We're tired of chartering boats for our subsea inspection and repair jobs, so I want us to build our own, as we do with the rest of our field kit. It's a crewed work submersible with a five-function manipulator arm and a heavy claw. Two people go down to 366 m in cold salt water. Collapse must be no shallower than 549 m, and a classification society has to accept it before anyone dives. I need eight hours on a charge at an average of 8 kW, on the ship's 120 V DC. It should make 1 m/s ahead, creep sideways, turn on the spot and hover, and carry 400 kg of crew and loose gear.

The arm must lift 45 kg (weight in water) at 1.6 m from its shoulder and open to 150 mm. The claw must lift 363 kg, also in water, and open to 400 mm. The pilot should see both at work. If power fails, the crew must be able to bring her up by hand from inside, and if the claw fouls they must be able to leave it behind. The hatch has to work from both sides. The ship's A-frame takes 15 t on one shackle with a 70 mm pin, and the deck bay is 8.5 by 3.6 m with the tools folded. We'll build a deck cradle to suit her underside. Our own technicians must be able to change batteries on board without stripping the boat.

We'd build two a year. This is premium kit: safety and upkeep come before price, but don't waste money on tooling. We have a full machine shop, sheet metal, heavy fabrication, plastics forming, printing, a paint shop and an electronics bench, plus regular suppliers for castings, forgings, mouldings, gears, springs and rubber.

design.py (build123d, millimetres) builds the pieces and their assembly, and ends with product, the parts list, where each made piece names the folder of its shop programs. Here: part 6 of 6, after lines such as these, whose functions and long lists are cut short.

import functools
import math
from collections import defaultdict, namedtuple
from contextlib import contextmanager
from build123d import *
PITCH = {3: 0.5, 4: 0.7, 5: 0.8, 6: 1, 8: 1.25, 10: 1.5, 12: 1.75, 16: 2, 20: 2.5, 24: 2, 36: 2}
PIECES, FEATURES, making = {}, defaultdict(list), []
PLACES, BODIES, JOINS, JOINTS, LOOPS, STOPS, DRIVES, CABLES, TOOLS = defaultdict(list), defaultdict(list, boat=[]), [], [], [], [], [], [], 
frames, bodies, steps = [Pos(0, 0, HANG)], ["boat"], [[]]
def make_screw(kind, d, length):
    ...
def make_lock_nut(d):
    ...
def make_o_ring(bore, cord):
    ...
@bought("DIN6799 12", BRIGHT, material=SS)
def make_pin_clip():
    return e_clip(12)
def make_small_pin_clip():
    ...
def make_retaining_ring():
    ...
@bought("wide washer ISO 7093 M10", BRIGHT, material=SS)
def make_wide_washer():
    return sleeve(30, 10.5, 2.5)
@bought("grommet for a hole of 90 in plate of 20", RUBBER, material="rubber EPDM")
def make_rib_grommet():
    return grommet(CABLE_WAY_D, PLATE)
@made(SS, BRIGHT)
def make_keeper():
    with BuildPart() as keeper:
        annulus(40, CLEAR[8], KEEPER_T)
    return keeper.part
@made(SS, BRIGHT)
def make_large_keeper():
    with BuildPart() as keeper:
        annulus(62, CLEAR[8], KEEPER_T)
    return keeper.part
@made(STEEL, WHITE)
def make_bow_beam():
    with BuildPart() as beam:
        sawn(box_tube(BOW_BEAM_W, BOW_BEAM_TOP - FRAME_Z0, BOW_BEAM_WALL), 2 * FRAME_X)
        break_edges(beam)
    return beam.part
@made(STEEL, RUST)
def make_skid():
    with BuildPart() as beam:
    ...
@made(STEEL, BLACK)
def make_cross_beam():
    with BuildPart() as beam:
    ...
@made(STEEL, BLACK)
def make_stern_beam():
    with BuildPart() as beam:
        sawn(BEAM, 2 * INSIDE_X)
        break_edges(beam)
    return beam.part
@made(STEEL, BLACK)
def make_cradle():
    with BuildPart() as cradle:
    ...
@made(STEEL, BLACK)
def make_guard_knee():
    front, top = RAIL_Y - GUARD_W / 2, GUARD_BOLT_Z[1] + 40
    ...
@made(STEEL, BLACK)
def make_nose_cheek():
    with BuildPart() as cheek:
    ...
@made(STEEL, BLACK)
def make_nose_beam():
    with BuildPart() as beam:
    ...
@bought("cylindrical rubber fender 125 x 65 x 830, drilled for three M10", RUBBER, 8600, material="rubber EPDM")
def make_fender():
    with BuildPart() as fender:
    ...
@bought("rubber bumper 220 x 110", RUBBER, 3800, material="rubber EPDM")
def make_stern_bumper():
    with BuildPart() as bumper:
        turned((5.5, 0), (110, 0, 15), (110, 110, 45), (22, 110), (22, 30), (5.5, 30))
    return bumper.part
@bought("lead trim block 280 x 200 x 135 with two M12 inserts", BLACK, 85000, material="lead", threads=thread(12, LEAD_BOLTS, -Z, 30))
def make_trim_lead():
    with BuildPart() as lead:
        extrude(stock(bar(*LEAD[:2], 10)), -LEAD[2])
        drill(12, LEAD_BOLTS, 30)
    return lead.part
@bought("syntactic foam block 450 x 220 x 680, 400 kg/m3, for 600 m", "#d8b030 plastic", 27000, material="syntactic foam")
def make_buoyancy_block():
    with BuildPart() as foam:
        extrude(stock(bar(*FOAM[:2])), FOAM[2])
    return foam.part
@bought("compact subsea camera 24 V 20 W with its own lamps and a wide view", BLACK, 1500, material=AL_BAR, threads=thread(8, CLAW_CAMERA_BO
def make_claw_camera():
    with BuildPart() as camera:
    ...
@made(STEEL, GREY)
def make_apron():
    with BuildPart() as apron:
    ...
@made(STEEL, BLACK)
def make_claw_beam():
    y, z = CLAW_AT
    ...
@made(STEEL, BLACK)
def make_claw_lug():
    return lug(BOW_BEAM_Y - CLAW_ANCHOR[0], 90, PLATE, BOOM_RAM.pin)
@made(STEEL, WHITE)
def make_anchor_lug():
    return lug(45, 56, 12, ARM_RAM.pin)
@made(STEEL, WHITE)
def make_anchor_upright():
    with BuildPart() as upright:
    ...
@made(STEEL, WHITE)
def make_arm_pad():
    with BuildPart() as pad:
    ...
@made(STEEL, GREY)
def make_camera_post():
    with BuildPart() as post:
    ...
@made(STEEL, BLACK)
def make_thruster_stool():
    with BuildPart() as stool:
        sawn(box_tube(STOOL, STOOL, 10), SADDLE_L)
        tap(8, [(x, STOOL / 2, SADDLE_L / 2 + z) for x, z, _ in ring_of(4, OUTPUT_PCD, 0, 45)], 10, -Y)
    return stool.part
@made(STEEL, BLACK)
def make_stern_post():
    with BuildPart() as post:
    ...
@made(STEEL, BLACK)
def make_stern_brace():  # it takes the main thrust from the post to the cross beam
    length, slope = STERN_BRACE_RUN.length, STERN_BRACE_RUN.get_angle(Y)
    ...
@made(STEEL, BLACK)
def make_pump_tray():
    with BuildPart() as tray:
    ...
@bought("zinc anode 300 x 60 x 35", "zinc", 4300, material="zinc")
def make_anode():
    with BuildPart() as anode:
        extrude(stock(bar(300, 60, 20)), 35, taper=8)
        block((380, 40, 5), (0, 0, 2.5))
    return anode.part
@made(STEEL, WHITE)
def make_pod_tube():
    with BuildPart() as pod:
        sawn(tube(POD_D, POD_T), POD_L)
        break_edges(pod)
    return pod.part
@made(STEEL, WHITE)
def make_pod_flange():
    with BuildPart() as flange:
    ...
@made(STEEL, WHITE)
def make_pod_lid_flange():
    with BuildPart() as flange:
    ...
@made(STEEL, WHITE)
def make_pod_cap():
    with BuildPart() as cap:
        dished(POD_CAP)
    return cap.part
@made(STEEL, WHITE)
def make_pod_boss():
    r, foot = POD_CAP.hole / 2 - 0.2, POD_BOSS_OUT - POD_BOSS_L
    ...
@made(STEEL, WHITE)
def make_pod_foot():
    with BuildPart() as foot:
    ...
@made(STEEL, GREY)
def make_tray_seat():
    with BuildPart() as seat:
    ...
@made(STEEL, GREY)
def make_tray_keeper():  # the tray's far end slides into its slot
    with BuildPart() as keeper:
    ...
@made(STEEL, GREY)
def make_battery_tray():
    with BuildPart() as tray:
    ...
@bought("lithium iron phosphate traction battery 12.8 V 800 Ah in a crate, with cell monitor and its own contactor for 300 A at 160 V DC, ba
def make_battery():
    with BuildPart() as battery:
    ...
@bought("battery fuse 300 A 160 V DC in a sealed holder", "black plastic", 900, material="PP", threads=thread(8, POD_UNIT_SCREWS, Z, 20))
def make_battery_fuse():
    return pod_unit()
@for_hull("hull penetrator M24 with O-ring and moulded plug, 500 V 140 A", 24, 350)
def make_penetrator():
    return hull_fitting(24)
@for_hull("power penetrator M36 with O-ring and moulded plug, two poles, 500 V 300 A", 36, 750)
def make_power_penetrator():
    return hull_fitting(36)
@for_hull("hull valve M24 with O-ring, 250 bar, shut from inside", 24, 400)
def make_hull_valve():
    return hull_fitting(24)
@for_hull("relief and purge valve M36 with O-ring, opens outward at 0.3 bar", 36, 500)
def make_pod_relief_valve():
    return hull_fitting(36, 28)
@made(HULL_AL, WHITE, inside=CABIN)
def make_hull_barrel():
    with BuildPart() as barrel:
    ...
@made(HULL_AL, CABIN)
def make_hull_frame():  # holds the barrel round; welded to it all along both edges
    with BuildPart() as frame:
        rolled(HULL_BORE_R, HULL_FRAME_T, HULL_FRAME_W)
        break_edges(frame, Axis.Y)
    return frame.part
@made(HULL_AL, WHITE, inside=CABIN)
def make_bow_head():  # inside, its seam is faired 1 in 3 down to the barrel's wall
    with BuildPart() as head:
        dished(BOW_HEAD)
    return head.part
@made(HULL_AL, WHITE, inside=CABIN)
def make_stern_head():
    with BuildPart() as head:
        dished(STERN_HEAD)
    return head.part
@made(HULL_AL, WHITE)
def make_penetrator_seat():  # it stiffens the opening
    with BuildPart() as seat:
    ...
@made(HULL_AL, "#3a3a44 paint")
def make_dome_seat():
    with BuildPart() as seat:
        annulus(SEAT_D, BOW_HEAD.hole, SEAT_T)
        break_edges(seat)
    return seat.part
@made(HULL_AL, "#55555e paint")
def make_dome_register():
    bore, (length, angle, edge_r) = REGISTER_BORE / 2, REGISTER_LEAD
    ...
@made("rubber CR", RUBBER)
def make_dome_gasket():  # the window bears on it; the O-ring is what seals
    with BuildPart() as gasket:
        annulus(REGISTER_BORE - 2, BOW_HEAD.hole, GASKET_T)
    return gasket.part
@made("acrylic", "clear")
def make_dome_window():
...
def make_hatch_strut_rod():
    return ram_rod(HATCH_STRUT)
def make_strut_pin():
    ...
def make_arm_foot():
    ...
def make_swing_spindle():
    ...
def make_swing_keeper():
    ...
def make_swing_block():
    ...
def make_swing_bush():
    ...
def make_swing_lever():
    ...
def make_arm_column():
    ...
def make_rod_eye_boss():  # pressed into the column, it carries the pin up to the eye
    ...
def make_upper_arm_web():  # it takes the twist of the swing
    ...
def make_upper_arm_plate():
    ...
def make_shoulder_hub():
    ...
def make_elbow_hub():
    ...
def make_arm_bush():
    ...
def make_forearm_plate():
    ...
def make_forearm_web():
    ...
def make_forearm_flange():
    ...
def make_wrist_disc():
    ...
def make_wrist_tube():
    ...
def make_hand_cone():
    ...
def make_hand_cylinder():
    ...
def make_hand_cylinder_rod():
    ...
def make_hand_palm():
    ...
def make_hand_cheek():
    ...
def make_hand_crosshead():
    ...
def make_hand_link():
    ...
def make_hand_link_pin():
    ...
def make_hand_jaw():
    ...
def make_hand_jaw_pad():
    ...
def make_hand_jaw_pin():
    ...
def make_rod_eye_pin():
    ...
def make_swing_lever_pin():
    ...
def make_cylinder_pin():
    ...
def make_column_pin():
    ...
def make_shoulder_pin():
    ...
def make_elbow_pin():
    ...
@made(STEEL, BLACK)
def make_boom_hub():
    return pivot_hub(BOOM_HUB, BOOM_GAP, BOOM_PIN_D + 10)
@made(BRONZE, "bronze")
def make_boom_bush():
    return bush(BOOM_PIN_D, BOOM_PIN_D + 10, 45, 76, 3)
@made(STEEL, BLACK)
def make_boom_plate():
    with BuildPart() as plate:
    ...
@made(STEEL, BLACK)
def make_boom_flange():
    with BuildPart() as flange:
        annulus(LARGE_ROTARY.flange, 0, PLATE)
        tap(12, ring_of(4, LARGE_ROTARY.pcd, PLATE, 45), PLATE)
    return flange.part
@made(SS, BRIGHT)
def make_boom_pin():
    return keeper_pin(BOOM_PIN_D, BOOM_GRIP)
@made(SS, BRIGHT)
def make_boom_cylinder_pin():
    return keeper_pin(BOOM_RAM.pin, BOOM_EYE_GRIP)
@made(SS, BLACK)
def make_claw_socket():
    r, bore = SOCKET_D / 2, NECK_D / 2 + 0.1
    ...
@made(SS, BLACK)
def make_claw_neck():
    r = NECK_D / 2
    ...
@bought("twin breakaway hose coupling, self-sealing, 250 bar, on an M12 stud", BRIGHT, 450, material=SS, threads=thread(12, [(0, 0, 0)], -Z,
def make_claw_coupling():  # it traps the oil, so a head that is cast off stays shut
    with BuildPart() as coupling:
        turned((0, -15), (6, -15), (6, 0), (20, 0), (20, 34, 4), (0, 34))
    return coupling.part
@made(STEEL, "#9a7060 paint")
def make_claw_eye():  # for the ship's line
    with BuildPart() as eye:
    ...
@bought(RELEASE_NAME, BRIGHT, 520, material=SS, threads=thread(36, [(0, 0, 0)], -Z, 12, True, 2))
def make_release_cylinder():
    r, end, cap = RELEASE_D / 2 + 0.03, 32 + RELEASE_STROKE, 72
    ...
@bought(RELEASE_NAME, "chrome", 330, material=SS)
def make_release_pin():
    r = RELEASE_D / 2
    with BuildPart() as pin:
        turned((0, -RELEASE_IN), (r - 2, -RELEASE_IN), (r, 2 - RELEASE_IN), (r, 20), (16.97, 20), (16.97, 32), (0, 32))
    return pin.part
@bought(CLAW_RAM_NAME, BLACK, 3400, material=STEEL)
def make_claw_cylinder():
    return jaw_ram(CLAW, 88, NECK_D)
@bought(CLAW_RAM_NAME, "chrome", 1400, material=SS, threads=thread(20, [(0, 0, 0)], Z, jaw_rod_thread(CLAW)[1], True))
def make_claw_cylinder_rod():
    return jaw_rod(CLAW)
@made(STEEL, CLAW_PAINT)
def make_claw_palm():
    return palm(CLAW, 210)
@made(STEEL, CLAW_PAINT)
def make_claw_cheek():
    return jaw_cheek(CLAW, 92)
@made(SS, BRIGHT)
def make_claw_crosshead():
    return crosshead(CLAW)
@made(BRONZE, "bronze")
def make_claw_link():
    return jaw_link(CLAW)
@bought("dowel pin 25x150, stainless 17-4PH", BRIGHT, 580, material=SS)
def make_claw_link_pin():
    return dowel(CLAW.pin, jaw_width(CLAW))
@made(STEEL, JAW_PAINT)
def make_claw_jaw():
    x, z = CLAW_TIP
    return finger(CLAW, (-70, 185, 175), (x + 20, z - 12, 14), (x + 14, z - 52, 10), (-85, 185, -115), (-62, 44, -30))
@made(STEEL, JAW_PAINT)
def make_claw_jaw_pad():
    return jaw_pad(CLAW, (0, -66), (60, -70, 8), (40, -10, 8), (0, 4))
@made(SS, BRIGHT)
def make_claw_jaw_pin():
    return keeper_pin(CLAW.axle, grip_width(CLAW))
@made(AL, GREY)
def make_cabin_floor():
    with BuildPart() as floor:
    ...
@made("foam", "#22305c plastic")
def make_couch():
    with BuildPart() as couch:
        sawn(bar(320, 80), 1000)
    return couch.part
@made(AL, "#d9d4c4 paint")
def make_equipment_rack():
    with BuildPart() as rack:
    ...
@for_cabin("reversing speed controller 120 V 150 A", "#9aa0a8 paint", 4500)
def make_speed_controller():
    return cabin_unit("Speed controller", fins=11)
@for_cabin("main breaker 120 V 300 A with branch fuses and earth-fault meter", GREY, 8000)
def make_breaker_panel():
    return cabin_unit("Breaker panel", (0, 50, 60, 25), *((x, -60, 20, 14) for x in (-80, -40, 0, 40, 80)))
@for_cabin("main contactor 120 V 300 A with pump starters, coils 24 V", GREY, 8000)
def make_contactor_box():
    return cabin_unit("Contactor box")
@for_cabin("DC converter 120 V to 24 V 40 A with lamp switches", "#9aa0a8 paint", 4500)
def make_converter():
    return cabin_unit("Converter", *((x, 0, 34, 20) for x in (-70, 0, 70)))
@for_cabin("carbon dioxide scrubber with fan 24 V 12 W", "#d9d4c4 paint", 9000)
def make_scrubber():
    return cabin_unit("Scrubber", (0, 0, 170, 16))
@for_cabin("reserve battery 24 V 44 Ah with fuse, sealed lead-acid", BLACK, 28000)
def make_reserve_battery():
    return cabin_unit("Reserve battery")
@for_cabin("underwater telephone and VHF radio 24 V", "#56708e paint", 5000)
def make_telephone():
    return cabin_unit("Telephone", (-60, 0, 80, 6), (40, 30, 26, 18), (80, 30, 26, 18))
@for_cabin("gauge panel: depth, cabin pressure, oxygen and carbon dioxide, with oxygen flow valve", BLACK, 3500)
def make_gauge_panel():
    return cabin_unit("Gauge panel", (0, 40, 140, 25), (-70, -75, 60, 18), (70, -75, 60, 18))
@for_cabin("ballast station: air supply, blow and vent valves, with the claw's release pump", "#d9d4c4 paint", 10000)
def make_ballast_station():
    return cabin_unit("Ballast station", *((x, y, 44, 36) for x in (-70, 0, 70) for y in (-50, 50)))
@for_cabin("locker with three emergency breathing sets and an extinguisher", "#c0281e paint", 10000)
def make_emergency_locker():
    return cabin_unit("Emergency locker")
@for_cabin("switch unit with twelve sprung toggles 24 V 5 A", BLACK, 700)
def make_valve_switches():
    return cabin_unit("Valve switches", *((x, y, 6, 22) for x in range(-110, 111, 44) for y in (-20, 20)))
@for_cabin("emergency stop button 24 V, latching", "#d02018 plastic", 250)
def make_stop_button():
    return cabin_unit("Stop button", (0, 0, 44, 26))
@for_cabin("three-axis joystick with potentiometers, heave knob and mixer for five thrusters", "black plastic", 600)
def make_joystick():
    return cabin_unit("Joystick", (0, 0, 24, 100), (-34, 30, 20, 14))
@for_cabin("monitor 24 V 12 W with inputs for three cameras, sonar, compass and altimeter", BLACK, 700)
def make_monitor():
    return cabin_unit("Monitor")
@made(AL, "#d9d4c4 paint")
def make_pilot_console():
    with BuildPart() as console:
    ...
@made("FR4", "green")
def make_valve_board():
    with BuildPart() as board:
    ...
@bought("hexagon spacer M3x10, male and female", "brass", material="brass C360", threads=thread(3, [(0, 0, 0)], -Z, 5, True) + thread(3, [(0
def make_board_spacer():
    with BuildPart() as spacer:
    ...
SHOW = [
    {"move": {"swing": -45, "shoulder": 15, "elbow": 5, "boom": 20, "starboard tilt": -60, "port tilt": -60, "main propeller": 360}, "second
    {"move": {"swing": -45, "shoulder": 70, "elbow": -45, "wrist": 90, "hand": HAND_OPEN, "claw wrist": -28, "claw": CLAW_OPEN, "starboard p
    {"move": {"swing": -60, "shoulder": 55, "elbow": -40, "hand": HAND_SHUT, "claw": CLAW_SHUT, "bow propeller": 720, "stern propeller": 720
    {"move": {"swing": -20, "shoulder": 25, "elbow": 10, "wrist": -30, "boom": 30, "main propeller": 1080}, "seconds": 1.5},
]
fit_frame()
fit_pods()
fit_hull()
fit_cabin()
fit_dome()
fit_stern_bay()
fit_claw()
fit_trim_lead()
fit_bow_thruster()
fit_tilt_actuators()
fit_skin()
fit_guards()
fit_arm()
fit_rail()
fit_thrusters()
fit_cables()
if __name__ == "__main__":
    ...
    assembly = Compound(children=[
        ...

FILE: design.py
        *[place * make_strut_pin() for place in PLACES["Strut pin"]],  # Strut pin
        PLACES["Lift eye"][0] * make_lift_eye(),  # Lift eye-1
        *[place * make_screw("Bolt", 20, 110) for place in PLACES["Bolt M20x110"]],  # Bolt M20x110
        *[place * make_lock_nut(20) for place in PLACES["Lock nut M20"]],  # Lock nut M20
        *[place * make_oxygen_bottle() for place in PLACES["Oxygen bottle"]],  # Oxygen bottle
        *[place * make_screw("Cap screw", 6, 10) for place in PLACES["Cap screw M6x10"]],  # Cap screw M6x10
        PLACES["Deck casing"][0] * make_deck_casing(),  # Deck casing-1
        *[place * make_casing_end() for place in PLACES["Casing end"]],  # Casing end
        *[place * make_casing_grommet() for place in PLACES["Casing grommet"]],  # Casing grommet
        *[place * make_casing_knob() for place in PLACES["Casing knob"]],  # Casing knob
        *[place * make_screw("Button screw", 8, 16) for place in PLACES["Button screw M8x16"]],  # Button screw M8x16
        *[place * make_deck_tread() for place in PLACES["Deck tread"]],  # Deck tread
        *[place * make_fore_deck() for place in PLACES["Fore deck"]],  # Fore deck
        *[place * make_fore_panel() for place in PLACES["Fore panel"]],  # Fore panel
        *[place * make_cheek() for place in PLACES["Cheek"]],  # Cheek
        *[place * make_skin_screw() for place in PLACES["Skin screw"]],  # Skin screw
        *[place * make_skin_sleeve() for place in PLACES["Skin sleeve"]],  # Skin sleeve
        PLACES["Starboard panel"][0] * make_starboard_panel(),  # Starboard panel-1
        PLACES["Port panel"][0] * make_port_panel(),  # Port panel-1
        PLACES["Tail fairing"][0] * make_tail_fairing(),  # Tail fairing-1
        PLACES["Brow hood"][0] * make_brow_hood(),  # Brow hood-1
        PLACES["Brow"][0] * make_brow(),  # Brow-1
        *[place * make_brow_tread() for place in PLACES["Brow tread"]],  # Brow tread
        *[place * make_tower_screen() for place in PLACES["Tower screen"]],  # Tower screen
        *[place * make_screen_screw() for place in PLACES["Screen screw"]],  # Screen screw
        PLACES["Beacon"][0] * make_beacon(),  # Beacon-1
        *[place * make_screw("Button screw", 8, 30) for place in PLACES["Button screw M8x30"]],  # Button screw M8x30
        PLACES["Tower hoop"][0] * make_tower_hoop(),  # Tower hoop-1
        PLACES["Tower front leg"][0] * make_tower_front_leg(),  # Tower front leg-1
        *[place * make_tower_foot() for place in PLACES["Tower foot"]],  # Tower foot
        *[place * make_tower_leg() for place in PLACES["Tower leg"]],  # Tower leg
        PLACES["Button screw M6x25"][0] * make_screw("Button screw", 6, 25),  # Button screw M6x25-1
        PLACES["Aerial"][0] * make_aerial(),  # Aerial-1
        *[place * make_guard_bar() for place in PLACES["Guard bar"]],  # Guard bar
        *[place * make_guard_cap() for place in PLACES["Guard cap"]],  # Guard cap
        *[place * make_guard_sleeve() for place in PLACES["Guard sleeve"]],  # Guard sleeve
        PLACES["Tow bar"][0] * make_tow_bar(),  # Tow bar-1
        PLACES["Tow eye"][0] * make_tow_eye(),  # Tow eye-1
        PLACES["Guard stay"][0] * make_guard_stay(),  # Guard stay-1
        PLACES["Stay foot"][0] * make_stay_foot(),  # Stay foot-1
        *[place * make_screw("Bolt", 12, 120) for place in PLACES["Bolt M12x120"]],  # Bolt M12x120
        *[place * make_lock_nut(12) for place in PLACES["Lock nut M12"]],  # Lock nut M12
        PLACES["Camera head"][0] * make_camera_head(),  # Camera head-1
        PLACES["Survey camera"][0] * make_survey_camera(),  # Survey camera-1
        *[place * make_screw("Bolt", 8, 70) for place in PLACES["Bolt M8x70"]],  # Bolt M8x70
        PLACES["Arm foot"][0] * make_arm_foot(),  # Arm foot-1
        PLACES["Swing spindle"][0] * make_swing_spindle(),  # Swing spindle-1
        *[place * make_screw("Bolt", 16, 45) for place in PLACES["Bolt M16x45"]],  # Bolt M16x45
        PLACES["Swing block"][0] * make_swing_block(),  # Swing block-1
        *[place * make_swing_lever() for place in PLACES["Swing lever"]],  # Swing lever
        *[place * make_swing_bush() for place in PLACES["Swing bush"]],  # Swing bush
        PLACES["Swing keeper"][0] * make_swing_keeper(),  # Swing keeper-1
        *[place * make_arm_cylinder() for place in PLACES["Arm cylinder"]],  # Arm cylinder
        *[place * make_arm_cylinder_rod() for place in PLACES["Arm cylinder rod"]],  # Arm cylinder rod
        *[place * make_cylinder_pin() for place in PLACES["Cylinder pin"]],  # Cylinder pin
        *[place * make_retaining_ring() for place in PLACES["Retaining ring"]],  # Retaining ring
        PLACES["Swing lever pin"][0] * make_swing_lever_pin(),  # Swing lever pin-1
        PLACES["Shoulder hub"][0] * make_shoulder_hub(),  # Shoulder hub-1
        *[place * make_upper_arm_plate() for place in PLACES["Upper arm plate"]],  # Upper arm plate
        PLACES["Upper arm web"][0] * make_upper_arm_web(),  # Upper arm web-1
        *[place * make_arm_bush() for place in PLACES["Arm bush"]],  # Arm bush
        PLACES["Elbow hub"][0] * make_elbow_hub(),  # Elbow hub-1
        *[place * make_forearm_plate() for place in PLACES["Forearm plate"]],  # Forearm plate
        PLACES["Forearm web"][0] * make_forearm_web(),  # Forearm web-1
        PLACES["Forearm flange"][0] * make_forearm_flange(),  # Forearm flange-1
        PLACES["Rotary actuator"][0] * make_rotary_actuator(),  # Rotary actuator-1
        PLACES["Rotary output"][0] * make_rotary_output(),  # Rotary output-1
        PLACES["Wrist disc"][0] * make_wrist_disc(),  # Wrist disc-1
        PLACES["Wrist tube"][0] * make_wrist_tube(),  # Wrist tube-1
        PLACES["Hand cone"][0] * make_hand_cone(),  # Hand cone-1
        *[place * make_screw("Cap screw", 8, 25) for place in PLACES["Cap screw M8x25"]],  # Cap screw M8x25
        PLACES["Hand cylinder"][0] * make_hand_cylinder(),  # Hand cylinder-1
        PLACES["Hand cylinder rod"][0] * make_hand_cylinder_rod(),  # Hand cylinder rod-1
        PLACES["Hand palm"][0] * make_hand_palm(),  # Hand palm-1
        *[place * make_hand_cheek() for place in PLACES["Hand cheek"]],  # Hand cheek
        *[place * make_screw("Cap screw", 6, 30) for place in PLACES["Cap screw M6x30"]],  # Cap screw M6x30
        PLACES["Hand crosshead"][0] * make_hand_crosshead(),  # Hand crosshead-1
        *[place * make_hand_link() for place in PLACES["Hand link"]],  # Hand link
        *[place * make_hand_link_pin() for place in PLACES["Hand link pin"]],  # Hand link pin
        *[place * make_hand_jaw_pad() for place in PLACES["Hand jaw pad"]],  # Hand jaw pad
        *[place * make_hand_jaw() for place in PLACES["Hand jaw"]],  # Hand jaw
        *[place * make_hand_jaw_pin() for place in PLACES["Hand jaw pin"]],  # Hand jaw pin
        *[place * make_small_pin_clip() for place in PLACES["Small pin clip"]],  # Small pin clip
        PLACES["Elbow pin"][0] * make_elbow_pin(),  # Elbow pin-1
        PLACES["Rod eye pin"][0] * make_rod_eye_pin(),  # Rod eye pin-1
        *[place * make_arm_column() for place in PLACES["Arm column"]],  # Arm column
        *[place * make_rod_eye_boss() for place in PLACES["Rod eye boss"]],  # Rod eye boss
        PLACES["Shoulder pin"][0] * make_shoulder_pin(),  # Shoulder pin-1
        PLACES["Column pin"][0] * make_column_pin(),  # Column pin-1
        *[place * make_rail_clamp() for place in PLACES["Rail clamp"]],  # Rail clamp
        PLACES["Bow rail"][0] * make_bow_rail(),  # Bow rail-1
        *[place * make_side_rail() for place in PLACES["Side rail"]],  # Side rail
        *[place * make_rail_sleeve() for place in PLACES["Rail sleeve"]],  # Rail sleeve
        *[place * make_rail_strut() for place in PLACES["Rail strut"]],  # Rail strut
        *[place * make_rail_foot() for place in PLACES["Rail foot"]],  # Rail foot
        *[place * make_rail_brace() for place in PLACES["Rail brace"]],  # Rail brace
        *[place * make_brace_foot() for place in PLACES["Brace foot"]],  # Brace foot
        *[place * make_rail_pad() for place in PLACES["Rail pad"]],  # Rail pad
        PLACES["Compass"][0] * make_compass(),  # Compass-1
        *[place * make_screw("Cap screw", 8, 60) for place in PLACES["Cap screw M8x60"]],  # Cap screw M8x60
        PLACES["Valve pack"][0] * make_valve_pack(),  # Valve pack-1
        *[place * make_cleat() for place in PLACES["Cleat"]],  # Cleat
        *[place * make_screw("Bolt", 8, 30) for place in PLACES["Bolt M8x30"]],  # Bolt M8x30
        *[place * make_screw("Cap screw", 8, 110) for place in PLACES["Cap screw M8x110"]],  # Cap screw M8x110
        PLACES["Sonar box"][0] * make_sonar_box(),  # Sonar box-1
        PLACES["Sonar lid"][0] * make_sonar_lid(),  # Sonar lid-1
        PLACES["Sonar bracket"][0] * make_sonar_bracket(),  # Sonar bracket-1
        PLACES["Sonar strut"][0] * make_sonar_strut(),  # Sonar strut-1
        PLACES["Sonar"][0] * make_sonar(),  # Sonar-1
        *[place * make_screw("Cap screw", 8, 30) for place in PLACES["Cap screw M8x30"]],  # Cap screw M8x30
        PLACES["Flood lamp"][0] * make_flood_lamp(),  # Flood lamp-1
        PLACES["Flood lamp lens"][0] * make_flood_lamp_lens(),  # Flood lamp lens-1
        PLACES["Junction box"][0] * make_junction_box(),  # Junction box-1
        PLACES["Yellow lamp"][0] * make_yellow_lamp(),  # Yellow lamp-1
        PLACES["Yellow lamp lens"][0] * make_yellow_lamp_lens(),  # Yellow lamp lens-1
        PLACES["Orange camera"][0] * make_orange_camera(),  # Orange camera-1
        PLACES["Orange camera lens"][0] * make_orange_camera_lens(),  # Orange camera lens-1
        PLACES["Altimeter"][0] * make_altimeter(),  # Altimeter-1
        PLACES["Black lamp"][0] * make_black_lamp(),  # Black lamp-1
        *[place * make_flange_sleeve() for place in PLACES["Flange sleeve"]],  # Flange sleeve
        PLACES["Main housing"][0] * make_main_housing(),  # Main housing-1
        PLACES["Main stator"][0] * make_main_stator(),  # Main stator-1
        PLACES["Main shaft"][0] * make_main_shaft(),  # Main shaft-1
        PLACES["Main rotor"][0] * make_main_rotor(),  # Main rotor-1
        *[place * make_main_bearing_inner() for place in PLACES["Main bearing inner"]],  # Main bearing inner
        *[place * make_main_bearing_outer() for place in PLACES["Main bearing outer"]],  # Main bearing outer
        PLACES["Main flange"][0] * make_main_flange(),  # Main flange-1
        *[place * make_o_ring(183, 3) for place in PLACES["O-ring 183x3"]],  # O-ring 183x3
        PLACES["Main tail shield"][0] * make_main_tail_shield(),  # Main tail shield-1
        PLACES["Main seal"][0] * make_main_seal(),  # Main seal-1
        PLACES["Main duct spider"][0] * make_main_duct_spider(),  # Main duct spider-1
        PLACES["Main duct"][0] * make_main_duct(),  # Main duct-1
        *[place * make_screw("Cap screw", 8, 50) for place in PLACES["Cap screw M8x50"]],  # Cap screw M8x50
        PLACES["Main propeller"][0] * make_main_propeller(),  # Main propeller-1
        PLACES["Main drive pin"][0] * make_main_drive_pin(),  # Main drive pin-1
    ])

    product = {
        "name": "Crewed work submersible with manipulator arm and claw",
        "yearly": 2,
        "pieces": {name: facts for name, facts in PIECES.items() if PLACES[name]},
        "bodies": BODIES,
        "joins": JOINS,
        "joints": JOINTS,
        "stops": STOPS,
        "loops": LOOPS,
        "couples": [{"follows": "dogs.slide", "drive": "dog spindle", "ratio": -PITCH[DOG_THREAD] / 360, "between": ["Hatch dogs-1", "Dog spindle-1"]}],
        "drives": DRIVES,
        "tools": TOOLS,
        # Rails: 120 V, 290 A at most, from the two pods in series (2 x 64 V, 800 Ah), each fused at 300 A, through the crates' own contactors, the main breaker and the main contactor;
        #   24 V 40 A from the converter, backed by the reserve batteries; oil at 140 bar, 12 l/min, from the power unit. No pole is earthed: a meter watches the insulation.
        # Main motor 75 A, four auxiliary motors 37 A each: a 150 A speed controller each, its own fuse, penetrator and cable; the joystick sets them through one multicore.
        # Power unit 40 A, ballast pump 11 A: starters in the contactor box, a penetrator each. The coils in that box, 24 V 2 A: a lead from the converter.
        #   The power unit draws its oil from the compensator; the ballast pump moves its own between the ballast bag and the trim spheres.
        # 22 valve solenoids, 24 V 0.5 A each: two valve boards, worked by the switch unit; one multicore cable to the valve pack.
        #   Twin hoses run from it to the swing, shoulder, elbow, wrist, hand, boom, claw wrist, claw and both tilts. Shut valves are their brakes.
        # Lamps 120 V 9 A; cameras, sonar, compass and altimeter 24 V 7 A: the converter's switches, one trunk cable and the junction box.
        #   Their signals come back in the trunk cable, and go from its penetrator to the monitor on the console, 24 V 0.5 A from the converter.
        # Vent valves 24 V 2 A: the ballast station, which also lets the bottles' air into the tanks. That station, scrubber fans, telephone and gauges 24 V 6 A: the reserve batteries.
        # The stop button opens the main contactor's coil: thrusters and pumps stop, the valves spring shut, life support stays on.
        "cables": CABLES,
        "order": steps[0],
        "show": SHOW,
        "balances": True,
        "stands": False,
        "spec": {"size": [7320, 3050, None], "grams": 12700000, "depth_m": 366, "volts": 120, "watts": 8000, "run_hours": 8, "use": "subsea, salt water"},
    }
